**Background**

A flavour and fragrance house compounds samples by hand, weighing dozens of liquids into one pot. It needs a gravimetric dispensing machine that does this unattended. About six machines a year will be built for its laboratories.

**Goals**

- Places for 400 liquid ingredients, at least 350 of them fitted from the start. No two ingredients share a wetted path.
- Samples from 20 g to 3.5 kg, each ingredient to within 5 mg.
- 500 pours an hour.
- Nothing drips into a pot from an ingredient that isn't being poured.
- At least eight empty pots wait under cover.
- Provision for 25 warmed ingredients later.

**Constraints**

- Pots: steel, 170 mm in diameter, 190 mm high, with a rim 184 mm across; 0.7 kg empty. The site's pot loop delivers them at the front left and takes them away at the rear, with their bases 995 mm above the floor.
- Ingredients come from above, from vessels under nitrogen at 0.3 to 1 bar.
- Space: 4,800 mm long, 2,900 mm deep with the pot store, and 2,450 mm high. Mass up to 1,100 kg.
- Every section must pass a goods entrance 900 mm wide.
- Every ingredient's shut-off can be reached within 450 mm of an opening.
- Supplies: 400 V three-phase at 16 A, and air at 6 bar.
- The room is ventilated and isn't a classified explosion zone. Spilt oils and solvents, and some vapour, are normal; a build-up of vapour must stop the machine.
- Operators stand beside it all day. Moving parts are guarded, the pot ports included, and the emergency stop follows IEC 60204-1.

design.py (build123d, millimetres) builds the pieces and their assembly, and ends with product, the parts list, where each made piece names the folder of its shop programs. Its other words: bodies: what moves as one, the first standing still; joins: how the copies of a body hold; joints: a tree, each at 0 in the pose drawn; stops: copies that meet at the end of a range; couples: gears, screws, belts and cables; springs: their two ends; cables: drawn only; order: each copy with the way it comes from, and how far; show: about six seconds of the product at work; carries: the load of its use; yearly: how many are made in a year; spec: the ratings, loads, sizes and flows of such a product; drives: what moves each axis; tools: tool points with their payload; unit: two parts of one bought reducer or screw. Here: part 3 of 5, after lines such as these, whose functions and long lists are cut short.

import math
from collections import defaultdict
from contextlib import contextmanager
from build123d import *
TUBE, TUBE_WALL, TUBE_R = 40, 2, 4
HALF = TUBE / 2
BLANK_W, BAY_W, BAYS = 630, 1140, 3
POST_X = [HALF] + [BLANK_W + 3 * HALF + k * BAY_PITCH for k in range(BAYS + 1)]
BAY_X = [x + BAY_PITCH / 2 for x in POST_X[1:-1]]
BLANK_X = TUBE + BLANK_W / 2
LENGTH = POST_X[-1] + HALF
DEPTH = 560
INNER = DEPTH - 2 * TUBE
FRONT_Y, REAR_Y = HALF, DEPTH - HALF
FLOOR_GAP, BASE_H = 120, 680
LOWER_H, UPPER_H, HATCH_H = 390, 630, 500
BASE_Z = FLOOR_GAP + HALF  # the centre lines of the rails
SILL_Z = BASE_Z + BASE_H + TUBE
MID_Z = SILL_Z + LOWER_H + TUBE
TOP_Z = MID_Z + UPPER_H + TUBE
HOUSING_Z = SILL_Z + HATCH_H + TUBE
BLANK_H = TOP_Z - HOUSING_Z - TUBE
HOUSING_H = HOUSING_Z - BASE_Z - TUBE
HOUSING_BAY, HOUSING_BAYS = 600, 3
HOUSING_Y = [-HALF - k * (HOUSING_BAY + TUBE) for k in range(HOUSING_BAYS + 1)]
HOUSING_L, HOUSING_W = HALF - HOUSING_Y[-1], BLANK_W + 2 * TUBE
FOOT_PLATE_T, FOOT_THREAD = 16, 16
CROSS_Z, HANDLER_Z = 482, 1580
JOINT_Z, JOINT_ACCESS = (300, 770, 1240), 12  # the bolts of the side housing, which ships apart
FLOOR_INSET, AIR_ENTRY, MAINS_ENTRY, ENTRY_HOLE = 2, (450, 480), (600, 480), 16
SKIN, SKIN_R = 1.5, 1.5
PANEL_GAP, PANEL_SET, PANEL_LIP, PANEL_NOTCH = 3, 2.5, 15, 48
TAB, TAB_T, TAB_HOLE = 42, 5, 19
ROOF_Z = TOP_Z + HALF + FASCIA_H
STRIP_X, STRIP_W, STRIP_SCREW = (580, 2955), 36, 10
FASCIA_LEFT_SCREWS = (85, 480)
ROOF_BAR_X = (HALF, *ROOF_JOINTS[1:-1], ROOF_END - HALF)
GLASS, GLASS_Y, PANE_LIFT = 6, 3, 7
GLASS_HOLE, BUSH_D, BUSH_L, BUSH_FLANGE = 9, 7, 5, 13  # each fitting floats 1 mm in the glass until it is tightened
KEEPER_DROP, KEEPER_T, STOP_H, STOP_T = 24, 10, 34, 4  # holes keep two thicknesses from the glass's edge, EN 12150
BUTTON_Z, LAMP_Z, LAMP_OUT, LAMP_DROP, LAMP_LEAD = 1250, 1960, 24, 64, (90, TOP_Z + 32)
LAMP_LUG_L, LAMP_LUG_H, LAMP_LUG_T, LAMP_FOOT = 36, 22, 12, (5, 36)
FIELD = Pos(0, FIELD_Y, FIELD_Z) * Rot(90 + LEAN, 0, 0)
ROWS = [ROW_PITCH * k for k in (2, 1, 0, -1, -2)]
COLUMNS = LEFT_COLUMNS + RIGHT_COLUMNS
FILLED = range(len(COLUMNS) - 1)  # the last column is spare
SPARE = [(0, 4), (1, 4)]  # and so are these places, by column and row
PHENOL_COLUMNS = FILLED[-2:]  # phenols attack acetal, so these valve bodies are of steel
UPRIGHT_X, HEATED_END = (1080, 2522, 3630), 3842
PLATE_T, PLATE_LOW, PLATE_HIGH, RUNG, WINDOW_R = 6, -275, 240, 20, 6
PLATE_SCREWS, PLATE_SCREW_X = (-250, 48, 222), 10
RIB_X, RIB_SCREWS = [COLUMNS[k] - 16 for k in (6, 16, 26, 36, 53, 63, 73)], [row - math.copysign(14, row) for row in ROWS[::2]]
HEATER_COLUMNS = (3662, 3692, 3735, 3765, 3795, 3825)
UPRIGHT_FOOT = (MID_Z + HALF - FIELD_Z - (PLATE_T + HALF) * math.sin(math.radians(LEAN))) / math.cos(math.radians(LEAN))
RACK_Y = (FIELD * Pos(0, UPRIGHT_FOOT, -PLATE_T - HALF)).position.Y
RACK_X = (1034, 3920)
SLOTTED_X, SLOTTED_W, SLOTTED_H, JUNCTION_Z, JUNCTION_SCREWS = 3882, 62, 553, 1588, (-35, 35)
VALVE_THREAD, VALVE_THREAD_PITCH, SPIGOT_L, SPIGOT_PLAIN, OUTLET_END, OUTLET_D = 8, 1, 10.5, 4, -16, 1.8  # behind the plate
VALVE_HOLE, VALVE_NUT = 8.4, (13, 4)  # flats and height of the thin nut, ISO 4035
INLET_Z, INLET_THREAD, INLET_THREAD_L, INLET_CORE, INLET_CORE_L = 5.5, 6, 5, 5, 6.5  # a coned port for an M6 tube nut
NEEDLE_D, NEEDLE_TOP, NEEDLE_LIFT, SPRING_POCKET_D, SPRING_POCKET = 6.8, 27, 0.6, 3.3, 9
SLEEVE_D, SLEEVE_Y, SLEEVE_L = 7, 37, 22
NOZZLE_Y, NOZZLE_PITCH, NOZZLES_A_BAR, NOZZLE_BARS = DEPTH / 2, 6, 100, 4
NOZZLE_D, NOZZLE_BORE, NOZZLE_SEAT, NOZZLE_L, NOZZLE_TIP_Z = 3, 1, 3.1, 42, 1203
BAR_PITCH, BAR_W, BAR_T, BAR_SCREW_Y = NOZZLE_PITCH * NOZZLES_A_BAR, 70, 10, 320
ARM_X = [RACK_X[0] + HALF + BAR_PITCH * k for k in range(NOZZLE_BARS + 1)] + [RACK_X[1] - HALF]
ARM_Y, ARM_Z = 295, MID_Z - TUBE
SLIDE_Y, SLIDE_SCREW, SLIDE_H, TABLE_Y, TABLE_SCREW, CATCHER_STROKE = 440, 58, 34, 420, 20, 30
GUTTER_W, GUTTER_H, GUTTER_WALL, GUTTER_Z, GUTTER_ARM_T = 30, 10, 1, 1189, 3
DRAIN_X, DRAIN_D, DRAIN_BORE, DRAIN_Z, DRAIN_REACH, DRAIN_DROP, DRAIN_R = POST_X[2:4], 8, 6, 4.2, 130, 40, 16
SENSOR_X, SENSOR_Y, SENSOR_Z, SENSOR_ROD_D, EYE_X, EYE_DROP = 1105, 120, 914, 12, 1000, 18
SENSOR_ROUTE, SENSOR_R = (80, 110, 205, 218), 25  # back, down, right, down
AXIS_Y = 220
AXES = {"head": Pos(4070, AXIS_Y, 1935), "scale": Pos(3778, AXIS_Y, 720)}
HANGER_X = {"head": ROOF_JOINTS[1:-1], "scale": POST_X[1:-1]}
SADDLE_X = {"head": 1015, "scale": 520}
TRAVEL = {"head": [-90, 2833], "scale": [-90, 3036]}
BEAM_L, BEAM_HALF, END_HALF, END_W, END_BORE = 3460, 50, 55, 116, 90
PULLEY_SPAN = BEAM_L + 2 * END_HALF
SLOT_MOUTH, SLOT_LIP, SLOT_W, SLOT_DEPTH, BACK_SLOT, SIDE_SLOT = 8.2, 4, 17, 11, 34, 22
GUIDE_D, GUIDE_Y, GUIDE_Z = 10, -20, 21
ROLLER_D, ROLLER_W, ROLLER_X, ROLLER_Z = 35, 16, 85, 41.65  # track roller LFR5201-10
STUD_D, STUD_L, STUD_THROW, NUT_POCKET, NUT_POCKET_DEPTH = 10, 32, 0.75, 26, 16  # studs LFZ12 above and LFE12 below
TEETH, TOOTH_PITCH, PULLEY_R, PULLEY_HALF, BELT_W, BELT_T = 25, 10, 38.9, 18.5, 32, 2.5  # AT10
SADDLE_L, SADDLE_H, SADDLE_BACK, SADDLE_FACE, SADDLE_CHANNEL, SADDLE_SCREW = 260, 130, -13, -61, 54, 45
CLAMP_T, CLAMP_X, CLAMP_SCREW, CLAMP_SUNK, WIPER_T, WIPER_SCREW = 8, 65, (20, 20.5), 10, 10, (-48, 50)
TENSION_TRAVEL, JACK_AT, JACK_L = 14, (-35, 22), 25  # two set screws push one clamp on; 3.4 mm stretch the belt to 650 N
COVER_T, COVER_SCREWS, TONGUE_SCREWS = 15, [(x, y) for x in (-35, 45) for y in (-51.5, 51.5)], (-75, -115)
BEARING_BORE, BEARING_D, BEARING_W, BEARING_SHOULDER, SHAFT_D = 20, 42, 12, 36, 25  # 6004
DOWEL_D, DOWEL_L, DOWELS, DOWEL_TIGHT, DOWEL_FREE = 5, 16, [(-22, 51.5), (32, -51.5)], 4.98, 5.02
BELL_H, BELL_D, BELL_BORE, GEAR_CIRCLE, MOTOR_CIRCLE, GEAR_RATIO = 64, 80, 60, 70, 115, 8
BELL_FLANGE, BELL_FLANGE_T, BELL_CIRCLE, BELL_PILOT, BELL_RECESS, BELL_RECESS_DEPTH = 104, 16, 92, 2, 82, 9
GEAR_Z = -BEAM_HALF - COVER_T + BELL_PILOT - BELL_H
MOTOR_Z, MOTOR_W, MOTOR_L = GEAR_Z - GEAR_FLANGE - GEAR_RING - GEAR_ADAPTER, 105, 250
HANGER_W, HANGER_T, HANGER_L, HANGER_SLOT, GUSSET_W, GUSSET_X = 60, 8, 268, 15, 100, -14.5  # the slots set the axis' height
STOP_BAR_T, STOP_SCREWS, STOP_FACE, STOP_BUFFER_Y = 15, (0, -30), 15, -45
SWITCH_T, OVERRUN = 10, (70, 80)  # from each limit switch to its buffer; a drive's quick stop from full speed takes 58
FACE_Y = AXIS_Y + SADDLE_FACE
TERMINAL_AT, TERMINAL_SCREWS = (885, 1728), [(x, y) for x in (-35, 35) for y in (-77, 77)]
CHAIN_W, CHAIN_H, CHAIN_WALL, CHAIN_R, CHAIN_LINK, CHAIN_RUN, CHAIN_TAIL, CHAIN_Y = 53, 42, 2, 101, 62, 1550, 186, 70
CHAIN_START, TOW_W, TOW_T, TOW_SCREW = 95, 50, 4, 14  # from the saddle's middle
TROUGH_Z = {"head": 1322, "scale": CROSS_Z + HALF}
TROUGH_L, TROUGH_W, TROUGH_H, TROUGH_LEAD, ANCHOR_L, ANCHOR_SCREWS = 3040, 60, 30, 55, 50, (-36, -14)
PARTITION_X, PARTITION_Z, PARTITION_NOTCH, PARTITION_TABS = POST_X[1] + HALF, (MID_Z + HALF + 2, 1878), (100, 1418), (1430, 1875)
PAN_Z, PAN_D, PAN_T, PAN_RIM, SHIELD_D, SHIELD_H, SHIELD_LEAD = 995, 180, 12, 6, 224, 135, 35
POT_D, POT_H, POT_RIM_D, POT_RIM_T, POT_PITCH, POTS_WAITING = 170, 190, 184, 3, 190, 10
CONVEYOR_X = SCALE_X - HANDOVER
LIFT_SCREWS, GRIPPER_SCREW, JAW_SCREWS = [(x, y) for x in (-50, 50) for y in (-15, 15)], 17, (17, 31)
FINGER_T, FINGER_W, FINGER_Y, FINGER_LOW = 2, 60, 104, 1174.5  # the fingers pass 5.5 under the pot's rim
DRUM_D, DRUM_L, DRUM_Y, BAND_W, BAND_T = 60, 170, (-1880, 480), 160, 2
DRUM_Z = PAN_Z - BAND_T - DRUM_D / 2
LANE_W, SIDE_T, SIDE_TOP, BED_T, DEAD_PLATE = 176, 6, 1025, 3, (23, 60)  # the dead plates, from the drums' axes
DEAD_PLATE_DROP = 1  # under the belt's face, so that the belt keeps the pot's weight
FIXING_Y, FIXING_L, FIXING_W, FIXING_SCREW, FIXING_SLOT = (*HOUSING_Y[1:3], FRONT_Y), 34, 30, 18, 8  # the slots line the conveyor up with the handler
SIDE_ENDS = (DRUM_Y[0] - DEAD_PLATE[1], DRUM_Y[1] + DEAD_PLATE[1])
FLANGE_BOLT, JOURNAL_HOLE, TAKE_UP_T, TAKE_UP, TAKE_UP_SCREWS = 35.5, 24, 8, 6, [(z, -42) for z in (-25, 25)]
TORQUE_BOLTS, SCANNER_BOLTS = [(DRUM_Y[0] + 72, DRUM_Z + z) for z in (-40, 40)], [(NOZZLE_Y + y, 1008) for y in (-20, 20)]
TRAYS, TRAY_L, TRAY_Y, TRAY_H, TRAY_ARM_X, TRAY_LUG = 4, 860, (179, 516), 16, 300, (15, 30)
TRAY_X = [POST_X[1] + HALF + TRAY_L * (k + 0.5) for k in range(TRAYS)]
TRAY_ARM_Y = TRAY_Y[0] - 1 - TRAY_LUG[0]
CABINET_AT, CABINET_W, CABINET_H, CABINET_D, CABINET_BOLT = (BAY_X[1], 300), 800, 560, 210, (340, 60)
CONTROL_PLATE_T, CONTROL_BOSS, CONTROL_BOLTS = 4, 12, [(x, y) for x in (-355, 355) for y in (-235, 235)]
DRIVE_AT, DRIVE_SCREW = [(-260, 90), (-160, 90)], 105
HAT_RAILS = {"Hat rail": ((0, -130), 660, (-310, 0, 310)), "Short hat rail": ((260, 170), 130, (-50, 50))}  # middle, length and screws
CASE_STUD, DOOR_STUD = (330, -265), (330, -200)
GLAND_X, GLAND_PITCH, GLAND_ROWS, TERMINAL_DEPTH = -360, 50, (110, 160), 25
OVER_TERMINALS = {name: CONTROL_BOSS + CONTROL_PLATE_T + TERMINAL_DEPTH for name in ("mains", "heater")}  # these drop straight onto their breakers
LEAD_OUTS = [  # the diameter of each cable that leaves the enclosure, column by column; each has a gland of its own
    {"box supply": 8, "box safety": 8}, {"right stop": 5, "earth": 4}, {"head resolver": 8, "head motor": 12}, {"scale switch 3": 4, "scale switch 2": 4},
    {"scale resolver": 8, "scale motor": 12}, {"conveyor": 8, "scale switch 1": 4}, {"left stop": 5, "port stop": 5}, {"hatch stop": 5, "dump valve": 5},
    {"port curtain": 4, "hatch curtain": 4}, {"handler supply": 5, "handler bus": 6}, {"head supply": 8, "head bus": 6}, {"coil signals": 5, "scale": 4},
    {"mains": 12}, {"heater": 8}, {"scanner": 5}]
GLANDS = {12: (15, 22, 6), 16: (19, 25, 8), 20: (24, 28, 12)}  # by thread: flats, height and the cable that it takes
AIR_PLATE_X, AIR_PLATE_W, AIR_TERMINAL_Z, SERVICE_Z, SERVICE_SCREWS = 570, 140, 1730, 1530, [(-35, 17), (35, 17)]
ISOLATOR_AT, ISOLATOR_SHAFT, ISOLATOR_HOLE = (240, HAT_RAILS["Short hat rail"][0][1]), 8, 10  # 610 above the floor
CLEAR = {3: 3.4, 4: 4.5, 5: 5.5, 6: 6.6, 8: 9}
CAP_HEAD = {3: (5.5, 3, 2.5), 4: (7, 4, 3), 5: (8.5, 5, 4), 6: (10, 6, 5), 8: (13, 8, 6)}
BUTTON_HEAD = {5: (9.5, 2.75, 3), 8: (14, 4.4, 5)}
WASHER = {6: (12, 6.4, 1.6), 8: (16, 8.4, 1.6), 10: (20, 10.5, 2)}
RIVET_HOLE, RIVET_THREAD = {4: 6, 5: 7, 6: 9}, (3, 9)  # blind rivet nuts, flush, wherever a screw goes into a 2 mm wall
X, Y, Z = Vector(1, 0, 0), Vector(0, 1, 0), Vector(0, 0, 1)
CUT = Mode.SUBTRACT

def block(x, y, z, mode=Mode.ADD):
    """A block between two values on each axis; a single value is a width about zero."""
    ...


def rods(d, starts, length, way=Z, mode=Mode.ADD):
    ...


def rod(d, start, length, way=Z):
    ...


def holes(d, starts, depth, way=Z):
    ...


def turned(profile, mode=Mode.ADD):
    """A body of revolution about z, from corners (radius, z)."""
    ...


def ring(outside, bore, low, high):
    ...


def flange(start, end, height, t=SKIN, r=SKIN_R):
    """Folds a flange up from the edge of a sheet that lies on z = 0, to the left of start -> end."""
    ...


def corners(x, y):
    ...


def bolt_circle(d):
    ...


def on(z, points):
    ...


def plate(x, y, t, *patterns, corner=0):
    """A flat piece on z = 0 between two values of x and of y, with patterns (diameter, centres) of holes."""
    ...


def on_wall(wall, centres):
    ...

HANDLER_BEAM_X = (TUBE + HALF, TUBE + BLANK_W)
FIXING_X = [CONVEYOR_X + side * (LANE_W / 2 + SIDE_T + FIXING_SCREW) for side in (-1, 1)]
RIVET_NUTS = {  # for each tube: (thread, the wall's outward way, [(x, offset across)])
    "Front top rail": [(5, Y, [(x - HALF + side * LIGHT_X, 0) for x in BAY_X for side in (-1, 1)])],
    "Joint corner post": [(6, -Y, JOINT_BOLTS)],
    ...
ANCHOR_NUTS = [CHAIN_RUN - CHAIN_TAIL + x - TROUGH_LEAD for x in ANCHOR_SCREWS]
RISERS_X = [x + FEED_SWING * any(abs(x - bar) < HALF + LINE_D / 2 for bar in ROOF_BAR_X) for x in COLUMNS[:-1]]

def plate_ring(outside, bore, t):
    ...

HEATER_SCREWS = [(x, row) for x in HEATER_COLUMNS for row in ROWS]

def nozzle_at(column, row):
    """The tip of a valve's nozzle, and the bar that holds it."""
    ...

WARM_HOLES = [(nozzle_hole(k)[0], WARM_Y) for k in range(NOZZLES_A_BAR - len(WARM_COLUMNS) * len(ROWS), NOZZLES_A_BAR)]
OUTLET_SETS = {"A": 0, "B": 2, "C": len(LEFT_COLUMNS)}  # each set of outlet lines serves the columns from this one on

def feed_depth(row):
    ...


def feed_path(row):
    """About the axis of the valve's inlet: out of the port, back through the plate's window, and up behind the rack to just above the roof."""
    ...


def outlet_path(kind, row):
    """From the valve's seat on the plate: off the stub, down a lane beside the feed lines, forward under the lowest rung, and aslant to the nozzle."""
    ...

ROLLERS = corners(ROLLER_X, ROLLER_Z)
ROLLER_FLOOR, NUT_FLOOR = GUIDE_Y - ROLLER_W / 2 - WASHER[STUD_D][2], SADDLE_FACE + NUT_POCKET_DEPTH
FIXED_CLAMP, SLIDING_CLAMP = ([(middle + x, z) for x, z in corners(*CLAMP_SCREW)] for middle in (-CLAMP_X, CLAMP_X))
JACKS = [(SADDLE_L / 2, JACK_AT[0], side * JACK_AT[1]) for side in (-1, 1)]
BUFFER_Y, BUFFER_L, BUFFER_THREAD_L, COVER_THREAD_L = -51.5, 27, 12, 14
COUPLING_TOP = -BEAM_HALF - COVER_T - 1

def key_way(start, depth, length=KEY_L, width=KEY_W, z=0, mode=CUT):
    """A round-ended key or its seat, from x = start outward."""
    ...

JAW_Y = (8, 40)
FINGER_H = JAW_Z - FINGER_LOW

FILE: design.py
def make_finger():
    """Its back lies on z = 0; the long leg is screwed to the jaw, the short one reaches under the pot's rim."""
    bend, x = 2 * FINGER_T, FINGER_W / 2
    with BuildPart() as finger:
        block(FINGER_W, (bend, FINGER_H - bend), (0, FINGER_T))
        flange((x, FINGER_H - bend), (-x, FINGER_H - bend), FINGER_Y - JAW_Y[0], FINGER_T, FINGER_T)
        flange((-x, bend), (x, bend), FINGER_Y - 80.5, FINGER_T, FINGER_T)
        holes(POT_D + 1, [(0, 0, FINGER_Y)], FINGER_T, Y)
        holes(CLEAR[5], [(0, FINGER_H, FINGER_Y - y) for y in JAW_SCREWS], FINGER_T, -Y)
    return finger.part


def make_conveyor_side():
    """Its x is the machine's y, its y the machine's z; the drums come in from below."""
    take_up = [(y - inward * along, DRUM_Z + z) for y, inward in zip(DRUM_Y, (1, -1)) for z, along in TAKE_UP_SCREWS]
    with BuildPart() as side:
        with BuildSketch():
            with Locations((SIDE_ENDS[0], SILL_Z + HALF)):
                Rectangle(SIDE_ENDS[1] - SIDE_ENDS[0], SIDE_TOP - SILL_Z - HALF, align=Align.MIN)
            with Locations(*[(y, DRUM_Z + JOURNAL_HOLE / 2) for y in DRUM_Y]):
                RectangleRounded(JOURNAL_HOLE + 2 * TAKE_UP, 120, 6, align=(Align.CENTER, Align.MAX), mode=CUT)
            with Locations(*take_up, *TORQUE_BOLTS, *SCANNER_BOLTS):
                Circle(6 / 2, mode=CUT)
        extrude(amount=SIDE_T)
    return side.part


def make_take_up_plate():
    """Carries a drum's bearing, and slides in its slots to tension and track the belt; its x is the machine's z."""
    with BuildPart() as piece:
        with BuildSketch():
            with Locations((0, 30)):
                RectangleRounded(100, 92, 5, align=(Align.CENTER, Align.MAX))
            Circle(JOURNAL_HOLE / 2, mode=CUT)
            with Locations((-FLANGE_BOLT, 0), (FLANGE_BOLT, 0)):
                Circle(8 / 2, mode=CUT)
            with Locations(*TAKE_UP_SCREWS):
                SlotCenterToCenter(2 * TAKE_UP, 7, rotation=90, mode=CUT)
        extrude(amount=TAKE_UP_T)
    return piece.part


def make_conveyor_lug():
    with BuildPart() as lug:
        with BuildSketch():
            with Locations((-FIXING_SCREW, 0)):
                Rectangle(FIXING_L, FIXING_W, align=(Align.MIN, Align.CENTER))
            SlotCenterToCenter(FIXING_SLOT, 7, mode=CUT)
        extrude(amount=SIDE_T)
    return lug.part


def make_conveyor_bed():
    return plate((DRUM_Y[0] + DRUM_D, DRUM_Y[1] - DRUM_D), LANE_W, BED_T)


def make_dead_plate():
    return plate(LANE_W, DEAD_PLATE, BED_T)


JOURNAL_END, GEARBOX_X, GEARBOX_BORE, DRUM_LANE = 126, (127, 207), 18, BAND_W + 1


def drum_profile(*end):
    r, half, journal = DRUM_D / 2, DRUM_L / 2, BEARING_BORE / 2 - 0.01
    collar, lane = r + BAND_T - 0.2, DRUM_LANE / 2  # the collars keep the belt in its lane
    return [(0, -JOURNAL_END), (journal - 1, -JOURNAL_END), (journal, 1 - JOURNAL_END), (journal, -half), (collar, -half), (collar, -lane), (r, -lane),
            (r, lane), (collar, lane), (collar, half), (journal, half), (journal, JOURNAL_END - 1), (journal - 1, JOURNAL_END), *end]


def make_return_drum():
    with BuildPart() as drum:
        turned(drum_profile((0, JOURNAL_END)))
    return drum.part


DRUM_KEY, DRUM_KEY_FLOOR = dict(length=40, width=6, z=sum(GEARBOX_X) / 2), GEARBOX_BORE / 2 - 3.5


def make_drive_drum():
    r, end = GEARBOX_BORE / 2 - 0.01, GEARBOX_X[1]
    with BuildPart() as drum:
        turned(drum_profile((r, end - 1), (r - 1, end), (0, end)))
        key_way(DRUM_KEY_FLOOR, 6, **DRUM_KEY)  # DIN 6885 A 6 x 6
    return drum.part


def make_drum_key():
    with BuildPart() as key:
        key_way(DRUM_KEY_FLOOR, 6, mode=Mode.ADD, **DRUM_KEY)
    return key.part


def make_conveyor_belt():
    with BuildPart() as belt:
        with BuildSketch(Plane.YZ):
            with Locations((sum(DRUM_Y) / 2, 0)):
                SlotCenterToCenter(DRUM_Y[1] - DRUM_Y[0], DRUM_D + 2 * BAND_T)
                SlotCenterToCenter(DRUM_Y[1] - DRUM_Y[0], DRUM_D, mode=CUT)
        extrude(amount=BAND_W / 2, both=True)
    return belt.part


def make_flange_bearing():
    with BuildPart() as housing:
        with BuildSketch():
            SlotCenterToCenter(2 * FLANGE_BOLT, 19)
        extrude(amount=8)
        rod(54, (0, 0, 0), 18)
        holes(28.1, [(0, 0, 0)], 18)
        holes(34.1, [(0, 0, 5.9)], 6.2)
        holes(10, [(side * FLANGE_BOLT, 0, 0) for side in (-1, 1)], 8)
    return housing.part


def make_flange_bearing_ring():
    with BuildPart() as inner:
        ring(28, BEARING_BORE, 1, 24)
        ring(34, BEARING_BORE, 6, 12)
    return inner.part


def make_gearmotor():
    """About the drum's axis, which is z; its x is the machine's z."""
    low, high = GEARBOX_X
    ears = [(z - DRUM_Z, DRUM_Y[0] - y) for y, z in TORQUE_BOLTS]
    with BuildPart() as drive:
        block(100, 100, (low, high))
        block(100, (-82, 0), (low, low + 6))
        rods(14, on(LANE_W / 2 + SIDE_T, ears), low - LANE_W / 2 - SIDE_T)
        rod(70, (-50, -25, (low + high) / 2), 30, -X)
        rod(118, (-80, -25, (low + high) / 2), 190, -X)
        holes(35.1, [(0, 0, low)], high - low)
        holes(70.2, [(0, 0, low + 29.9)], 20.2)
        holes(CLEAR[6], on(0, ears), high)
    return drive.part


def make_gearmotor_hub():
    low, high = GEARBOX_X
    with BuildPart() as hub:
        ring(35, GEARBOX_BORE, low, high)
        ring(70, GEARBOX_BORE, low + 30, low + 50)
        block((0, GEARBOX_BORE / 2 + 2.8), 6, (low, high), CUT)
    return hub.part


def make_scanner():
    with BuildPart() as scanner:
        block(60, (-10, 40), (0, 4))
        block(60, (30, 84), (0, 36))
        holes(CLEAR[6], [(side * 20, 0, 0) for side in (-1, 1)], 4)
    return scanner.part


# Controls: z points out of the enclosure, from its back wall

DUMP_PLUG = (35, -37, 15)


def make_service_unit():
    with BuildPart() as unit:
        block(90, 50, (0, 4))
        block(50, 50, (0, 56))
        rod(40, (0, -25, 30), 80, -Y)
        rod(34, (0, 25, 30), 40, Y)
        rod(40, (0, 0, 56), 14)
        rod(14, (-40, 0, 34), 80, X)
        block((25, 45), (-25, -9), (0, 26))  # the dump valve's coil and the pressure switch, with their plug
        rod(10, DUMP_PLUG, 12, Y)
        holes(CLEAR[5], on(0, SERVICE_SCREWS), 4)
    return unit.part


CABINET_BOLTS = [(x, -CABINET_H / 2, CABINET_D / 2 + z) for x, z in corners(*CABINET_BOLT)]
LEAD_D = {name: d for column in LEAD_OUTS for name, d in column.items()}
CABINET_ENTRIES = {name: (GLAND_X + GLAND_PITCH * k, CABINET_H / 2, OVER_TERMINALS.get(name, depth))
                   for k, column in enumerate(LEAD_OUTS) for name, depth in zip(column, GLAND_ROWS)}
GLAND_THREAD = {name: min(thread for thread, (*_, cable) in GLANDS.items() if cable >= d) for name, d in LEAD_D.items()}
ENTRIES_OF = {thread: [entry for name, entry in CABINET_ENTRIES.items() if GLAND_THREAD[name] == thread] for thread in GLANDS}
DOOR_BOLTS = corners(CABINET_W / 2 - 10, CABINET_H / 2 - 40)


def make_enclosure():
    with BuildPart() as box:
        block(CABINET_W, CABINET_H, (0, CABINET_D))
        block(CABINET_W - 2 * SKIN, CABINET_H - 2 * SKIN, (SKIN, CABINET_D), CUT)
        rods(16, on(0, CONTROL_BOLTS), CONTROL_BOSS)
        rods(18, on(CABINET_D - 12, DOOR_BOLTS), 12)
        holes(5, on(SKIN, CONTROL_BOLTS), CONTROL_BOSS)
        holes(5, on(CABINET_D - 12, DOOR_BOLTS), 12)
        holes(CLEAR[5], CABINET_BOLTS, SKIN, Y)
        block(760, (CABINET_H / 2 - 5, CABINET_H / 2), (20, GLAND_ROWS[1] + 20))
        for thread, entries in ENTRIES_OF.items():
            holes(thread, entries, 5, -Y)
        rod(6, (*CASE_STUD, 0), 14)
    return box.part


def make_enclosure_door():
    with BuildPart() as door:
        add(plate(CABINET_W, CABINET_H, SKIN, (CLEAR[5], DOOR_BOLTS), (ISOLATOR_HOLE, [ISOLATOR_AT])))
        rod(6, (*DOOR_STUD, 0), 12, -Z)
    return door.part


def make_earth_stud():
    with BuildPart() as stud:
        turned([(0, 0), (6, 0), (6, 3), (5, 3), (5, 9), (3, 9), (3, 12), (0, 12)])
    return stud.part


DRIVE_SCREWS = [(x, y + side * DRIVE_SCREW) for x, y in DRIVE_AT for side in (-1, 1)]
RAIL_SCREWS = [(x + along, y) for (x, y), _, places in HAT_RAILS.values() for along in places]


def make_control_plate():
    return plate(750, 510, CONTROL_PLATE_T, (CLEAR[6], CONTROL_BOLTS), (4, DRIVE_SCREWS + RAIL_SCREWS), corner=5)


def make_servo_drive():
    with BuildPart() as drive:
        block(70, 2 * DRIVE_SCREW + 16, (0, 4))
        block(70, 190, (0, 160))
        holes(CLEAR[4], [(0, side * DRIVE_SCREW, 0) for side in (-1, 1)], 4)
    return drive.part


def hat_rail(name):  # EN 60715, 35 x 7.5
    _, length, screws = HAT_RAILS[name]
    with BuildPart() as rail:
        block(length, 27, (0, 7.5))
        block(length, 35, (6.5, 7.5))
        block(length, 25, (1, 7.5), CUT)
        holes(CLEAR[4], [(x, 0, 0) for x in screws], 1)
    return rail.part


RAIL_UNITS = {"Main isolator": (54, 80, 75), "Heater breaker": (36, 80, 75), "Contactor": (45, 78, 90), "Motor starter": (45, 97, 97), "Power supply": (60, 125, 125),
              "Safety relay": (45, 100, 115), "Controller": (180, 100, 75), "Terminal strip": (120, 60, 48)}


def rail_unit(name):
    width, height, depth = RAIL_UNITS[name]
    with BuildPart() as unit:
        block(width, height, (3, depth - 15))
        block(width, 45, (3, depth))
        block(width, 35, (6.5, 7.5), CUT)
        block(width, 33, (0, 7.5), CUT)
        if name == "Main isolator":
            rod(ISOLATOR_SHAFT, (0, 0, depth), DEPTH + 12 - CABINET_AT[1] - CONTROL_BOSS - CONTROL_PLATE_T - depth)
    return unit.part


def make_isolator_handle():
    with BuildPart() as handle:
        rod(64, (0, 0, 0), 12)
        block(16, 60, (12, 34))
        holes(ISOLATOR_SHAFT, [(0, 0, 0)], 18)
    return handle.part


def make_grommet(hole):
    r = hole / 2
    with BuildPart() as grommet:
        turned([(r - 1.9, -2), (r, -2), (r + 1, -0.5), (r + 1, 0), (r, 0), (r, SKIN), (r + 2, SKIN), (r + 2, SKIN + 2), (r - 1.9, SKIN + 2)])
    return grommet.part


def make_rivet_nut(d):  # drawn without the bulge that setting raises behind the wall
    r, (plain, end) = RIVET_HOLE[d] / 2, RIVET_THREAD
    with BuildPart() as nut:
        turned([(d / 2 + 0.2, 0), (r, 0), (r, -end), (d / 2, -end), (d / 2, -plain), (d / 2 + 0.2, -plain)])
    return nut.part


def make_washer(d):
    return plate_ring(*WASHER[d])


def hex_nut(d, flats, height, collar=0):
    with BuildPart() as nut:
        with BuildSketch():
            RegularPolygon(flats / 2, 6, major_radius=False)
        extrude(amount=height)
        if collar:
            rod(flats - 1, (0, 0, height), collar)
        holes(d, [(0, 0, 0)], height + collar)
    return nut.part


def make_stud_nut():
    return hex_nut(STUD_D, 16, 8.4, 3)


def make_foot_nut():
    return hex_nut(FOOT_THREAD, 24, 8)


def make_valve_nut():
    return hex_nut(VALVE_THREAD, *VALVE_NUT)


def make_cap_screw(d, length):
    across, height, key = CAP_HEAD[d]
    with BuildPart() as screw:
        turned([(0, -length), (0.4 * d, -length), (d / 2, 0.1 * d - length), (d / 2, 0), (across / 2, 0), (across / 2, 0.9 * height), (0.45 * across, height), (0, height)])
        with BuildSketch(Plane.XY.offset(height)):
            RegularPolygon(key / 2, 6, major_radius=False)
        extrude(amount=-0.55 * height, mode=CUT)
    return screw.part


def make_button_screw(d, length):
    across, height, key = BUTTON_HEAD[d]
    with BuildPart() as screw:
        turned([(0, -length), (0.4 * d, -length), (d / 2, 0.1 * d - length), (d / 2, 0), (across / 2, 0), (across / 2, 0.15 * height), (0.44 * across, 0.45 * height),
                (0.33 * across, 0.8 * height), (0.21 * across, height), (0, height)])
        with BuildSketch(Plane.XY.offset(height)):
            RegularPolygon(key / 2, 6, major_radius=False)
        extrude(amount=-0.6 * height, mode=CUT)
    return screw.part


def make_set_screw(d, length):
    with BuildPart() as screw:
        turned([(0, -length), (0.4 * d, -length), (d / 2, 0.1 * d - length), (d / 2, 0), (0, 0)])
        with BuildSketch():
            RegularPolygon(d / 4, 6, major_radius=False)
        extrude(amount=-0.6 * d, mode=CUT)
    return screw.part


def make_glass_screw(d, length):
    """A button screw with a captive nylon bush, its flange 1 thick, so that no steel bears on the glass."""
    with BuildPart() as screw:
        with Locations((0, 0, 1)):
            add(make_button_screw(d, length))
        rod(BUSH_FLANGE, (0, 0, 0), 1)
        rod(BUSH_D, (0, 0, 0), BUSH_L, -Z)
    return screw.part


# The layout: where each copy sits, what moves with it, what joins it and how it is put in

places, bodies = defaultdict(list), defaultdict(list, frame=[])
joins, order, benches = [], [], []
UP, DOWN, FRONT, BACK, LEFT, RIGHT = Z, -Z, -Y, Y, -X, X


def fit(piece, place, body="frame", **joined):
    """Adds a copy; joined names the kind of join and the copies that it is made to."""
    places[piece].append(place)
    name = f"{piece}-{len(places[piece])}"
    bodies[body].append(name)
    for kind, others in joined.items():
        joins.extend([name, other, kind] for other in ([others] if isinstance(others, str) else others))
    return name


def put(copies, way=None, travel=60, **how):
    """One step of the assembly."""
    step = {"put": [copies] if isinstance(copies, str) else list(copies), **how}
    if way is not None:
        step.update({"from": list(way), "travel": travel})
    (benches[-1] if benches else order).append(step)
    return copies


@contextmanager
def bench(name, way=None, travel=60, **how):
    """What is put inside is built aside, and then goes in as one."""
    benches.append([])
    yield
    steps = benches.pop()
    (benches[-1] if benches else order).append({"group": name, "steps": steps})
    put("@" + name, way, travel, **how)


def facing(point, z, x=None):
    return Plane(point, x_dir=x, z_dir=z).location


def point(place, *local):
    return (place * Pos(*local)).position


def way(place, local=Z):
    return point(place, local) - place.position

def screws(kind, place, points, head=Z, body="frame", then=(), washers=False):
    """Screws at points of a place, their heads toward head; they go in as one step. then: their further way out."""
    d, length = map(int, kind.partition(" M")[2].split("x"))
    out, clear = way(place, head), length + 6
    if washers:
        put([fit(f"Washer M{d}", place * facing(p, head), body) for p in points], path=[list(move) for move in (out * clear, *then)])
        points = [Vector(p) + head * WASHER[d][2] for p in points]
    names = [fit(kind, place * facing(p, head), body) for p in points]
    return put(names, path=[list(move) for move in (out * clear, *then)]) if then else put(names, out, clear)


def along_x(x, y, z):
    return Pos(x, y, z)


def along_y(x, y, z):
    return Pos(x, y, z) * Rot(0, 0, 90)


def along_z(x, y, z, turn=0):
    """Upright; with no turn, the tube's own z faces left."""
    return Pos(x, y, z) * Rot(0, 0, turn) * Rot(0, -90, 0)


def weld_tabs(openings):
    for _, place, width, height in openings:
        tabs = []
        for turn, (i, j) in zip((0, 90, 180, 270), ((-1, -1), (1, -1), (1, 1), (-1, 1))):
            corner = place * Pos(i * width / 2, j * height / 2, PANEL_SET + SKIN) * Rot(0, 0, turn)
            beside = point(place, i * (width / 2 + HALF), 0, HALF)
            tabs.append(fit("Corner tab", corner, weld=posts[round(beside.X), round(beside.Y)]))
        put(tabs, -way(place))


def finish_frame(copies, feet):
    """Welds on the foot plates; then the rivet nuts are set and the feet screwed in."""
    put([fit("Foot plate", Pos(x, y, FLOOR_GAP - FOOT_PLATE_T), weld=posts[x, y]) for x, y in feet], DOWN)
    for name in copies:
        piece, _, k = name.rpartition("-")
        for d, wall, centres in RIVET_NUTS.get(piece, ()):
            place = places[piece][int(k) - 1]
            moves = [way(place, wall) * 15, *((X * 60, UP * 400) if piece == "Front top rail" else ())]
            put([fit(f"Rivet nut M{d}", place * facing(seat, wall), crimp=name) for seat in on_wall(wall, centres)], path=[list(move) for move in moves])
    put([fit("Foot nut", Pos(x, y, FLOOR_GAP - FOOT_PLATE_T) * Rot(180, 0, 0)) for x, y in feet], DOWN)
    put([fit("Levelling foot", Pos(x, y, 0)) for x, y in feet], DOWN)


def short_rail(y, z, welded_to):
    rails[BLANK_X, y, z] = fit("Conveyor rail" if z == SILL_Z and y in FIXING_Y else "Short rail", along_x(TUBE, y, z), weld=welded_to)
    return rails[BLANK_X, y, z]


HERE = Location()
SIDES = {FRONT_Y: FRONT, REAR_Y: BACK}
posts, rails, cross_rails = {}, {}, {}

# Each opening: (panel, its middle in the frame's face, the way inward, width, height)
low, high = BASE_Z + HALF + BASE_H / 2, SILL_Z + HALF + HATCH_H / 2
OPENINGS = [(piece, (x, 0, low), BACK, BAY_W, BASE_H) for piece, x in zip(("Stop panel", "Base panel", "Stop panel"), BAY_X)]
OPENINGS += [("Switch panel" if x == CABINET_AT[0] else "Base panel", (x, DEPTH, low), FRONT, BAY_W, BASE_H) for x in BAY_X]
OPENINGS += [("Blank panel", (BLANK_X, y, HOUSING_Z + HALF + BLANK_H / 2), inward, BLANK_W, BLANK_H) for y, inward in ((0, BACK), (DEPTH, FRONT))]
OPENINGS += [("Short base panel", (BLANK_X, y, low), inward, BLANK_W, BASE_H) for y, inward in ((-HOUSING_L, BACK), (DEPTH, FRONT))]
OPENINGS += [("Hatch panel", (BLANK_X, DEPTH, high), FRONT, BLANK_W, HATCH_H), ("Port panel", (BLANK_X, -HOUSING_L, high), BACK, BLANK_W, HATCH_H)]
for x, inward in ((0, RIGHT), (LENGTH, LEFT)):
    OPENINGS += [("Lower end panel", (x, DEPTH / 2, low), inward, INNER, BASE_H),
                 ("Upper end panel", (x, DEPTH / 2, (SILL_Z + TOP_Z) / 2), inward, INNER, TOP_Z - SILL_Z - TUBE)]
OPENINGS += [("Housing panel", (x, (near + far) / 2, (BASE_Z + HOUSING_Z) / 2), inward, HOUSING_BAY, HOUSING_H)
             for x, inward in ((0, RIGHT), (HOUSING_W, LEFT)) for near, far in zip(HOUSING_Y, HOUSING_Y[1:])]
OPENINGS = [(piece, facing(middle, inward, Z.cross(inward)), width, height) for piece, middle, inward, width, height in OPENINGS]

# The cabinet's frame is TIG welded, and so are its tabs, hangers, floor and rack
FRONT_POSTS = dict(zip(POST_X, ("Joint corner post", "Joint post", "Button post")))
BAY_RAILS = {FRONT_Y: ("Bay rail", "Sill rail", "Middle rail"), REAR_Y: ("Bay rail", "Rear sill rail", "Rear middle rail")}
for y in SIDES:
    for x in POST_X:
        piece = "Corner post" if x in (POST_X[0], POST_X[-1]) else "Inner post"
        posts[x, y] = fit(FRONT_POSTS.get(x, piece) if y == FRONT_Y else piece, along_z(x, y, FLOOR_GAP, 180 * (x == POST_X[-1])))
put(posts.values())
for y, out in SIDES.items():
    rails[y, TOP_Z] = put(fit("Front top rail" if y == FRONT_Y else "Rear top rail", along_x(HALF, y, TOP_Z), weld=[posts[x, y] for x in POST_X]), UP)
    step = [short_rail(y, z, [posts[x, y] for x in POST_X[:2]]) for z in (BASE_Z, SILL_Z, HOUSING_Z)]
    for x, left, right in zip(BAY_X, POST_X[1:], POST_X[2:]):
        for z, piece in zip((BASE_Z, SILL_Z, MID_Z), BAY_RAILS[y]):
            piece = "Left middle rail" if (x, y, z) == (BAY_X[0], FRONT_Y, MID_Z) else piece
            rails[x, y, z] = fit(piece, Pos(x, y, z) * Rot(0, 0, 180 * (y == REAR_Y)) * Pos(-BAY_W / 2, 0, 0), weld=[posts[left, y], posts[right, y]])
            step.append(rails[x, y, z])
    put(step, out)
crossings = [(x, z, 0) for x in (POST_X[0], POST_X[-1]) for z in (BASE_Z, SILL_Z, TOP_Z)] + [(x, z, 0) for x in POST_X[1:-1] for z in (BASE_Z, CROSS_Z)]
for x, z, inset in crossings + [(POST_X[0], HANDLER_Z, HALF), (POST_X[1], HANDLER_Z, 0)]:
    cross_rails[x, z] = fit("Cross rail", along_y(x + inset, TUBE, z), weld=[posts[x, y] for y in SIDES])
    put(cross_rails[x, z], DOWN if z in (BASE_Z, TOP_Z) else UP)
put([fit("Bearer", along_y(CABINET_AT[0] + side * CABINET_BOLT[0], TUBE, BASE_Z), weld=[rails[BAY_X[1], y, BASE_Z] for y in SIDES]) for side in (-1, 1)], DOWN)
put(fit("Handler beam", along_x(HANDLER_BEAM_X[0], NOZZLE_Y, HANDLER_Z), weld=[cross_rails[x, HANDLER_Z] for x in POST_X[:2]]), UP)

# Fascia posts, roof bars and the hangers of both axes
fascia_posts = {}
for y in SIDES:
    outward = 90 if y == FRONT_Y else -90
    for piece, xs in (("Fascia post", (*FASCIA_LEFT_SCREWS, ROOF_BAR_X[0], ROOF_BAR_X[-1])), ("Strip post", STRIP_X), ("Roof post", ROOF_BAR_X[1:-1])):
        for x in xs:
            turn = {ROOF_BAR_X[0]: 0, ROOF_BAR_X[-1]: 180}.get(x, outward)
            fascia_posts[x, y] = fit(piece, along_z(x, y, TOP_Z + HALF, turn), weld=rails[y, TOP_Z])
put(fascia_posts.values(), UP)
roof_bars = {x: fit("Roof bar", along_y(x, TUBE, ROOF_Z - HALF), weld=[fascia_posts[x, y] for y in SIDES]) for x in ROOF_BAR_X}
put(roof_bars.values(), UP)
hangers = {}
for axis, up in (("head", 1), ("scale", -1)):
    bars, z = [roof_bars[x] if up > 0 else cross_rails[x, CROSS_Z] for x in HANGER_X[axis]], AXES[axis].position.Z
    hangers[axis] = put([fit("Hanger", facing((x, AXIS_Y + BEAM_HALF, z), BACK, -up * X), weld=bar) for x, bar in zip(HANGER_X[axis], bars)], -up * Z)
BEHIND_HANGERS = AXIS_Y + BEAM_HALF + HANGER_T
put([fit("Hanger gusset", facing((x + GUSSET_X + PLATE_T, BEHIND_HANGERS, AXES["scale"].position.Z), LEFT, Y), weld=[cross_rails[x, CROSS_Z], hanger])
     for x, hanger in zip(HANGER_X["scale"], hangers["scale"])], UP)

# The rack that carries the valve plates and nozzle bars. It stands on arms and ties from the rear rails, and its top hangs on the stays
rear_rail = lambda x: rails[min(BAY_X, key=lambda middle: abs(middle - x)), REAR_Y, MID_Z]
arms = put([fit("Nozzle arm", along_y(x, ARM_Y, ARM_Z), weld=rear_rail(x)) for x in ARM_X], DOWN)
rack = put(fit("Rack rail", along_x(RACK_X[0], RACK_Y, MID_Z), weld=arms), UP)
put([fit("Rack tie", along_y(x, RACK_Y + HALF, MID_Z), weld=[arm, rack, rear_rail(x)]) for x, arm in zip(ARM_X, arms)], UP)
uprights = put([fit(piece, FIELD * Pos(x, UPRIGHT_FOOT, -PLATE_T - HALF) * Rot(0, 0, 90), weld=rack) for piece, xs in (("Rack upright", UPRIGHT_X), ("Rack rib", RIB_X)) for x in xs], UP)
rack_top = put(fit("Rack top rail", FIELD * Pos(UPRIGHT_X[0] - HALF, PLATE_SCREWS[-1], -PLATE_T - HALF), weld=uprights), way(FIELD))
put([fit("Rack stay", facing((x + GUSSET_X, BEHIND_HANGERS, AXES["head"].position.Z), RIGHT, Y), weld=[roof_bars[x], hanger, rack_top])
     for x, hanger in zip(HANGER_X["head"], hangers["head"])], LEFT)
SLOTTED = facing((SLOTTED_X, RACK_Y + PLATE_T / 2, MID_Z + HALF), FRONT, X)
put(fit("Slotted upright", SLOTTED, weld=rack), UP)
tray_arms = {x: fit("Tray arm", along_y(x, TRAY_ARM_Y, SILL_Z - TUBE), weld=rails[min(BAY_X, key=lambda middle: abs(middle - x)), REAR_Y, SILL_Z])
             for x in (middle + side * TRAY_ARM_X for middle in TRAY_X for side in (-1, 1))}
put(tray_arms.values(), DOWN)
put([fit("Tray lug", facing((x - TAB_T / 2, TRAY_ARM_Y, SILL_Z - HALF), RIGHT, Y), weld=arm) for x, arm in tray_arms.items()], UP)
AIR_PLATE = facing((AIR_PLATE_X, DEPTH - TUBE, 0), FRONT, X)
put(fit("Air plate", AIR_PLATE, weld=[rails[REAR_Y, TOP_Z], rails[BLANK_X, REAR_Y, HOUSING_Z]]), FRONT)
put(fit("Lamp lug", facing((LENGTH, FRONT_Y + LAMP_LUG_T / 2, LAMP_Z), FRONT, X), weld=posts[POST_X[-1], FRONT_Y]), RIGHT)
SENSOR_ROD = Pos(SENSOR_X - SENSOR_ROUTE[2], TUBE, MID_Z)
sensor_rod = put(fit("Sensor rod", SENSOR_ROD, weld=rails[BAY_X[0], FRONT_Y, MID_Z]), BACK)
CHAINS = {axis: Pos(SADDLE_X[axis] + CHAIN_START, CHAIN_Y, TROUGH_Z[axis] + TUBE_WALL) for axis in AXES}
shelves = put([fit("Trough bracket", Pos(x, CHAIN_Y, MID_Z + HALF), weld=posts[x, FRONT_Y]) for x in POST_X[2:4]], BACK)
for axis, bearers in (("head", shelves), ("scale", [cross_rails[x, CROSS_Z] for x in POST_X[1:-1]])):
    trough = put(fit("Chain trough", CHAINS[axis] * Pos(TROUGH_LEAD, 0, -TUBE_WALL), weld=bearers), UP)
    put([fit("Rivet nut M5", CHAINS[axis] * Pos(TROUGH_LEAD + x, 0, 0), crimp=trough) for x in ANCHOR_NUTS], UP, 15)
EARTH = Pos(POST_X[3], 400, CROSS_Z + HALF)
put(fit("Earth stud", EARTH, weld=cross_rails[POST_X[3], CROSS_Z]), UP, 15)
weld_tabs(opening for opening in OPENINGS if opening[1].position.Y >= 0)
PARTITION = facing((PARTITION_X, 0, 0), RIGHT, Y)
TAB_CORNERS = zip((FRONT_Y, REAR_Y, REAR_Y, FRONT_Y), (z for z in PARTITION_TABS for _ in SIDES), (0, 90, 180, 270))
put([fit("Corner tab", PARTITION * Pos(y - SIDES[y].Y * HALF, z, -TAB_T) * Rot(0, 0, turn), weld=posts[POST_X[1], y]) for y, z, turn in TAB_CORNERS], RIGHT)

# Each window: (row, the middle of its rail in the frame's face, height, the rails under and over it); the rear upper ones, for the product lines
WINDOWS = [(row, Pos(x, face, z + HALF) * Rot(0, 0, turn), height, rails[x, y, z], rails[x, y, MID_Z] if row == "lower" else rails[y, TOP_Z])
           for row, z, height in (("upper", MID_Z, UPPER_H), ("lower", SILL_Z, LOWER_H)) for face, y, turn in ((0, FRONT_Y, 0), (DEPTH, REAR_Y, 180)) for x in BAY_X]
STOP_Y = GLASS_Y + GLASS + KEEPER_T + STOP_T
strips = [put(fit("Stop strip", place * facing((0, STOP_Y, height), FRONT, X), weld=over), path=[[0, 0, -60], list(way(place, FRONT) * 100)]) for _, place, height, _, over in WINDOWS]
finish_frame(list(bodies["frame"]), list(posts))
put([fit("Short floor sheet" if x == BLANK_X else "Floor sheet", Pos(x, DEPTH / 2, FLOOR_GAP - SKIN), weld=[rails[x, y, BASE_Z] for y in SIDES]) for x in (BLANK_X, *BAY_X)], DOWN)
put([fit("Supply grommet", Pos(x, y, FLOOR_GAP - SKIN)) for x, y in (AIR_ENTRY, MAINS_ENTRY)], UP, 10)

# The side housing, over the pot conveyor, is a weldment of its own, and is bolted to the cabinet on site
with bench("side housing", FRONT):
    first = len(bodies["frame"])
    for y in HOUSING_Y:
        for x in POST_X[:2]:
            posts[x, y] = fit("Bolted housing post" if y == HOUSING_Y[0] else "Housing post", along_z(x, y, FLOOR_GAP))
    put([posts[x, HOUSING_Y[0]] for x in POST_X[:2]])
    put(short_rail(HOUSING_Y[0], BASE_Z, [posts[x, HOUSING_Y[0]] for x in POST_X[:2]]), UP)
    for near, far in zip(HOUSING_Y, HOUSING_Y[1:]):
        sills = put([fit("Housing rail", along_y(x, far + HALF, BASE_Z), weld=[posts[x, near], posts[x, far]]) for x in POST_X[:2]], FRONT)
        put([posts[x, far] for x in POST_X[:2]], FRONT)
        put([short_rail(far, z, [posts[x, far] for x in POST_X[:2]]) for z in (BASE_Z, SILL_Z)], FRONT)
        put(fit("Housing floor sheet", Pos(HOUSING_W / 2, (near + far) / 2, FLOOR_GAP - SKIN), weld=sills), DOWN)
    tops = put([fit("Housing top rail", along_y(x, -HOUSING_L, HOUSING_Z), weld=[posts[x, y] for y in HOUSING_Y]) for x in POST_X[:2]], UP)
    put([short_rail(y, HOUSING_Z, tops) for y in HOUSING_Y], UP)
    weld_tabs(opening for opening in OPENINGS if opening[1].position.Y < 0)
    finish_frame(bodies["frame"][first:], [(x, y) for x in POST_X[:2] for y in HOUSING_Y[1:]])
screws("Cap screw M6x12", HERE, [(x, -TUBE_WALL, z) for x in POST_X[:2] for z in JOINT_Z], FRONT, then=[FRONT * 45])

# The conveyor's frame goes in by the port's opening, and is screwed to three rails
with bench("conveyor frame", path=[[0, 0, 60], [0, -HOUSING_L - DEPTH, 0]]):
    sides = put([fit("Conveyor side", facing((x, 0, 0), RIGHT, Y)) for x in (CONVEYOR_X - LANE_W / 2 - SIDE_T, CONVEYOR_X + LANE_W / 2)])
    put([fit("Conveyor bed", along_y(CONVEYOR_X, 0, PAN_Z - BAND_T - BED_T), weld=sides)]
        + [fit("Dead plate", Pos(CONVEYOR_X, y, PAN_Z - DEAD_PLATE_DROP - BED_T) * Rot(0, 0, turn), weld=sides) for y, turn in zip(DRUM_Y, (180, 0))], UP)
    put([fit("Conveyor lug", Pos(x, y, SILL_Z + HALF) * Rot(0, 0, turn), weld=side) for x, turn, side in zip(FIXING_X, (180, 0), sides) for y in FIXING_Y], DOWN, 20)
screws("Cap screw M6x20", HERE, [(x, y, SILL_Z + HALF + SIDE_T) for x in FIXING_X for y in FIXING_Y], washers=True)

# Valve plates: each gets its valve bodies on the bench
VALVES = [(column, row) for column in FILLED for row in range(len(ROWS)) if (column, row) not in SPARE]
seats = {(column, row): FIELD * Pos(COLUMNS[column], ROWS[row], 0) for column, row in VALVES}
OUT, valve_bodies = way(FIELD), []
for piece, left, right in (("Left valve plate", *UPRIGHT_X[:2]), ("Right valve plate", *UPRIGHT_X[1:])):
    taken = [(column, seat) for (column, _), seat in seats.items() if left < COLUMNS[column] < right]
    with bench(piece.lower(), path=[[0, -12, 0], [LENGTH, 0, 0]]):
        put(fit(piece, FIELD))
        valve_bodies += put([fit("Steel valve body" if column in PHENOL_COLUMNS else "Valve body", seat) for column, seat in taken], OUT, 20)
        put([fit("Valve nut", seat * facing((0, 0, -PLATE_T), DOWN, Y)) for _, seat in taken], -OUT, 15)
    screws("Button screw M5x16", FIELD, [(x, y, 0) for x in (left + PLATE_SCREW_X, right - PLATE_SCREW_X) for y in PLATE_SCREWS])
screws("Button screw M5x12", FIELD, [(x, y, 0) for x in RIB_X for y in RIB_SCREWS], then=[OUT * 40])
with bench("heated plate", path=[[0, -12, 0], [800, 0, 0]]):
    put(fit("Heater", FIELD))
    heated = put(fit("Heated plate", FIELD * Pos(0, 0, -PLATE_T)), way(FIELD))
    screws("Button screw M8x16", FIELD, on(0, HEATER_SCREWS))
    put(fit("Warning sign", FIELD * Pos(HEATER_COLUMNS[2], -60, 0), glue=heated), way(FIELD))
screws("Button screw M5x16", FIELD, [(UPRIGHT_X[2] + PLATE_SCREW_X, y, 0) for y in PLATE_SCREWS])
JUNCTION = Pos(SLOTTED_X + 4, RACK_Y - PLATE_T / 2, JUNCTION_Z)
put(fit("Junction box", JUNCTION), RIGHT)
screws("Cap screw M5x12", JUNCTION, [(14, PLATE_T, z) for z in JUNCTION_SCREWS], BACK)


def pulley_end(axis, end):
    """Builds the drive's or the idler's end of an axis, and slides it onto the beam."""
    driven = end == "drive"
    place, body = AXES[axis] if driven else AXES[axis] * Pos(-PULLEY_SPAN, 0, 0) * Rot(0, 180, 0), f"{axis} {end} pulley"
    up = way(place)

    def bearing(z, shaft, **outside):
        seat = place * Pos(0, 0, z)
        return [fit("Bearing outer ring", seat, **outside), fit("Bearing inner ring", seat, body, press=shaft)]

    with bench(f"{axis} {end} end", way(place, X), 160):
        cover = put(fit("Drive cover" if driven else "Lower cover", place))
        with bench(f"{axis} {end} shaft", up, 60):
            shaft = put(fit("Drive shaft" if driven else "Idler shaft", place, body))
            if driven:
                put(fit("Pulley key", place, body, press=shaft), way(place, X), 20)
            pulley = put(fit("Pulley", place, body, glue=shaft), -up, 120)  # retaining compound
            put(bearing(-BEAM_HALF - BEARING_W, shaft, press=cover), -up)
        with bench(f"{axis} {end} housing", up, 130):
            housing = put(fit("Pulley housing", place))
            for side in (-1, 1):
                put([fit("Dowel", place * facing(seat, side * Z), press=housing) for seat in on(side * (BEAM_HALF - DOWEL_L / 2), DOWELS)], side * up, 20)
        screws("Cap screw M6x25", place, on(-BEAM_HALF - COVER_T, COVER_SCREWS), DOWN)
        put(bearing(BEAM_HALF, shaft), up)
        put(fit("Upper cover", place), up)
        screws("Cap screw M6x25", place, on(BEAM_HALF + COVER_T, COVER_SCREWS))
        put(fit("Buffer", place * facing((-END_HALF, BUFFER_Y, 0), LEFT)), way(place, LEFT), 20)
        if driven:
            with bench(f"{axis} gearhead", -up, 60):
                put([fit(f"Gearhead {part}", place) for part in ("flange", "ring", "adapter")]
                    + [carrier := fit("Gearhead carrier", place, body), sun := fit("Gearhead sun", place, f"{axis} rotor")])
                put(fit("Coupling", place * Pos(0, 0, COUPLING_TOP), body, clamp=[carrier, shaft]), up, 40)
                put(fit("Bell", place * Pos(0, 0, GEAR_Z)), up, 70)
                screws("Cap screw M6x65", place, on(GEAR_Z + BELL_H - BELL_RECESS_DEPTH, bolt_circle(GEAR_CIRCLE)))
            for side in (-1, 1):
                seats = [(x, y) for x, y in bolt_circle(BELL_CIRCLE) if side * y > 0]
                screws("Cap screw M6x25", place, on(GEAR_Z + BELL_H - BELL_FLANGE_T, seats), DOWN, then=[Y * side * 60])
    for side in (-1, 1):
        screws("Cap screw M8x25", place, [(x, SIDE_SLOT, side * (BEAM_HALF + COVER_T)) for x in TONGUE_SCREWS], side * Z)
    return pulley, (carrier, sun) if driven else None


def belt_axis(axis, path):
    """Builds an axis on the bench, bolts it to its hangers and adds the motor."""
    place, found = AXES[axis], {}
    start, middle = -END_HALF - BEAM_L, SADDLE_X[axis] - place.position.X
    saddle, hung_at = place * Pos(middle, 0, 0), [x - place.position.X for x in HANGER_X[axis]]
    left, right = middle + TRAVEL[axis][0] - SADDLE_L / 2, middle + TRAVEL[axis][1] + SADDLE_L / 2
    switches = [left + OVERRUN[0], middle + SADDLE_L / 2, right - OVERRUN[1]]
    stops = [left - WIPER_T - BUFFER_L - STOP_FACE + x for x in STOP_SCREWS if axis == "head"]  # keeps the mast clear of the handler
    with bench(f"{axis} axis", path=path):
        beam = fit("Axis beam", place * Pos(start, 0, 0))
        put([beam, *(fit("Guide shaft", place * Pos(start, GUIDE_Y, side * GUIDE_Z), crimp=beam) for side in (-1, 1))])  # sold with its shafts rolled in
        tongues = [*TONGUE_SCREWS, *(-PULLEY_SPAN - x for x in TONGUE_SCREWS)]
        nuts = [((x, BEAM_HALF, side * BACK_SLOT), BACK) for x in hung_at for side in (-1, 1)]
        nuts += [((x, SIDE_SLOT, side * BEAM_HALF), side * Z) for x in tongues for side in (-1, 1)] + [((x, SIDE_SLOT, BEAM_HALF), UP) for x in switches + stops]
        for x in sorted({seat[0] for seat, _ in nuts}, reverse=True):
            put([fit("Slot nut", place * facing(seat, out, X)) for seat, out in nuts if seat[0] == x], LEFT, x - start + 20)
        with bench(f"{axis} saddle", LEFT, middle - start + SADDLE_L):
            found["saddle"] = put(fit("Saddle", saddle, axis))
            found["clamp"], _ = put([fit("Belt clamp", saddle * facing((x, -PULLEY_R, 0), BACK, X), axis) for x in (-CLAMP_X, CLAMP_X)], BACK)
            screws("Cap screw M5x20", saddle, [(x, SADDLE_FACE + CLAMP_SUNK, z) for x, z in FIXED_CLAMP + SLIDING_CLAMP], FRONT, axis)
            screws(f"Set screw M5x{JACK_L}", saddle, JACKS, RIGHT, axis)
            put([fit("Washer M10", saddle * facing((x, ROLLER_FLOOR, z), BACK), axis) for x, z in ROLLERS], BACK, 30)
            put([fit("Track roller", saddle * facing((x + STUD_THROW * (z < 0), GUIDE_Y, z), BACK), axis) for x, z in ROLLERS], BACK, 30)
            put([fit("Eccentric stud" if z < 0 else "Roller stud", saddle * facing((x, GUIDE_Y - ROLLER_W / 2, z), BACK, X), axis) for x, z in ROLLERS], BACK, 60)
            for piece, y in (("Washer M10", NUT_FLOOR), ("Stud nut", NUT_FLOOR - WASHER[STUD_D][2])):
                put([fit(piece, saddle * facing((x, y, z), FRONT), axis) for x, z in ROLLERS], FRONT, 30)
            found["wipers"] = []
            for side in (-1, 1):
                found["wipers"].append(put(fit("Wiper", saddle * facing((side * SADDLE_L / 2, 0, 0), side * X, Y), axis), side * X, 20))
                screws("Button screw M5x20", saddle, [(side * (SADDLE_L / 2 + WIPER_T), WIPER_SCREW[0], end * WIPER_SCREW[1]) for end in (-1, 1)], side * X, axis)
        found["idler"], _ = pulley_end(axis, "idler")
        found["pulley"], found["gears"] = pulley_end(axis, "drive")
        found["belt"] = put(fit("Toothed belt", place), in_place="threaded")
        put([fit("Limit switch", place * Pos(x, SIDE_SLOT, BEAM_HALF)) for x in switches], UP, 20)
        screws("Cap screw M8x20", place, [(x, SIDE_SLOT, BEAM_HALF + SWITCH_T) for x in switches])
        if stops:
            stop = place * Pos(stops[0], SIDE_SLOT, BEAM_HALF)
            put(fit("End stop", stop), UP, 20)
            screws("Cap screw M8x25", stop, [(x, 0, STOP_BAR_T) for x in STOP_SCREWS])
            put(fit("Buffer", stop * facing((STOP_FACE, STOP_BUFFER_Y, STOP_BAR_T / 2), RIGHT)), RIGHT, 20)
    screws("Cap screw M8x20", place, [(x, BEAM_HALF + HANGER_T, side * BACK_SLOT) for x in hung_at for side in (-1, 1)], BACK,
           then=[X * 60, Z * 500] if axis == "head" else [X * 60, Y * 400], washers=True)
    motor = place * Pos(0, 0, MOTOR_Z)
    found["motor"] = put([fit("Servo stator", motor), fit("Servo rotor", motor, f"{axis} rotor", clamp=found["gears"][1])], DOWN, 45)
    screws("Cap screw M8x25", motor, on(-12, bolt_circle(MOTOR_CIRCLE)), DOWN, then=[DOWN * MOTOR_L])
    return dict(found, switches=[point(place, x, SIDE_SLOT + 14, BEAM_HALF + 5) for x in switches])


axes = {"head": belt_axis("head", [[0, -15, 0], [0, 0, -200], [LENGTH, 0, 0]]), "scale": belt_axis("scale", [[0, -15, 0], [LENGTH, 0, 0]])}

# Nozzle bars and the drop catcher
bars = put([fit("Last nozzle bar" if x == ARM_X[NOZZLE_BARS - 1] else "Nozzle bar", Pos(x, 0, ARM_Z - HALF - BAR_T)) for x in ARM_X[:NOZZLE_BARS]], DOWN)
screws("Button screw M5x20", HERE, [(x + end, BAR_SCREW_Y, ARM_Z - HALF - BAR_T) for x in ARM_X[:NOZZLE_BARS] for end in (PLATE_SCREW_X, BAR_PITCH - PLATE_SCREW_X)], DOWN)
nozzles = put([fit("Nozzle", Pos(tip), glue=bars[bar]) for tip, bar in (nozzle_at(column, row) for column, row in VALVES)], DOWN, NOZZLE_L)
free_holes = [nozzle_at(column, row) for column in range(len(COLUMNS)) for row in range(len(ROWS)) if (column, row) not in seats]
free_holes += [(Vector(ARM_X[NOZZLE_BARS - 1] + x, y, 0), NOZZLE_BARS - 1) for x, y in WARM_HOLES]
put([fit("Hole plug", Pos(hole.X, hole.Y, ARM_Z - HALF), press=bars[bar]) for hole, bar in free_holes], UP, 15)
SLIDES = [Pos(x, SLIDE_Y, ARM_Z - HALF) for x in (ARM_X[1], ARM_X[3])]
DRAINS = [Pos(x, NOZZLE_Y + GUTTER_W / 2, GUTTER_Z + DRAIN_Z) for x in DRAIN_X]
for slide in SLIDES:
    catcher_drive = put([fit("Catcher slide", slide), fit("Catcher table", slide, "catcher")], DOWN)
    screws("Cap screw M5x16", slide, [(0, side * SLIDE_SCREW, -6) for side in (-1, 1)], DOWN)
with bench("drop catcher", DOWN, 30):
    gutter = put(fit("Drop gutter", Pos(ARM_X[0], NOZZLE_Y, GUTTER_Z), "catcher"))
    put([fit("Gutter arm", slide * Pos(0, -SLIDE_Y, -SLIDE_H - GUTTER_ARM_T), "catcher", weld=gutter) for slide in SLIDES], BACK)
    put([fit("Drain pipe", place, "catcher", weld=gutter) for place in DRAINS], BACK, 20)
    for x, out in ((ARM_X[0], LEFT), (ARM_X[NOZZLE_BARS], RIGHT)):
        put(fit("Gutter end", facing((x, NOZZLE_Y, GUTTER_Z), out, Z.cross(out)), "catcher", weld=gutter), out, 10)
for slide in SLIDES:
    screws("Button screw M5x10", slide, [(0, TABLE_Y - SLIDE_Y + side * TABLE_SCREW, -SLIDE_H - GUTTER_ARM_T) for side in (-1, 1)], DOWN, "catcher")

SHOWN = {"first needle": (56, 2), "second needle": (22, 0)}
moving = {key: body for body, key in SHOWN.items()}
with bench("operators", OUT, 20):
    poles = dict(zip(seats, put([fit("Armature tube", seat) for seat in seats.values()])))
    springs = dict(zip(moving, put([fit("Valve spring", seats[key] * Pos(0, 0, NEEDLE_TOP - SPRING_POCKET)) for key in moving], -OUT, 25)))
    needles = dict(zip(seats, put([fit("Valve needle", seat, moving.get(key, "frame")) for key, seat in seats.items()], -OUT, 25)))

# Product lines, laid row by row: from each valve's outlet to its nozzle, and from its inlet up through the roof
LINES, outlets, feeds, sleeves = {}, defaultdict(list), defaultdict(list), []
for ((column, row), seat), body, nozzle in zip(seats.items(), valve_bodies, nozzles):
    kind = max(kind for kind, first in OUTLET_SETS.items() if first <= column)
    outlet, feed = f"Outlet line {kind}{row + 1}", f"Feed line {row + 1}"
    LINES.update({outlet: outlet_path(kind, row), feed: feed_path(row)})
    inlet, swing = seat * Pos(0, 0, INLET_Z), math.degrees(math.asin((RISERS_X[column] - COLUMNS[column]) / feed_depth(row)))
    outlets[row].append(fit(outlet, seat, press=[body, nozzle]))
    feeds[row].append(fit(feed, inlet * Rot(0, -swing, 0)))
    sleeves.append(fit("Line sleeve", inlet * facing((0, SLEEVE_Y, 0), Y), press=feeds[row][-1]))
for lines in (*outlets.values(), *feeds.values()):
    put(lines, in_place="threaded")
put(sleeves, in_place="opened")


def cable_chain(axis):
    """Lays the chain in its trough, and screws its ends to the trough and the tow arm."""
    anchor, top = CHAINS[axis] * Pos(CHAIN_RUN - CHAIN_TAIL, 0, 0), CHAINS[axis] * Pos(0, 0, 2 * CHAIN_R + CHAIN_H)
    put([fit("Chain loop", CHAINS[axis] * Pos(CHAIN_RUN, 0, 0), f"{axis} chain"), fit("Chain end", top, axis), fit("Chain anchor", anchor)], RIGHT, LENGTH)
    screws("Cap screw M5x12", anchor, [(x, 0, 4) for x in ANCHOR_SCREWS])
    screws("Cap screw M5x12", top, [(TOW_W / 2 + side * TOW_SCREW, 0, 9 + TOW_T) for side in (-1, 1)], UP, axis)


def tow_arm(axis, carrier):
    return put(fit("Tow arm", CHAINS[axis] * Pos(0, 0, 2 * CHAIN_R + CHAIN_H + 9), axis, weld=carrier), FRONT)


def valve_terminal(place, body):
    name = put(fit("Valve terminal", place, body), way(place))
    screws("Cap screw M5x20", place, on(14, TERMINAL_SCREWS), body=body)
    return name


# Head carriage
MAST = facing((0, FACE_Y, 0), FRONT, X)
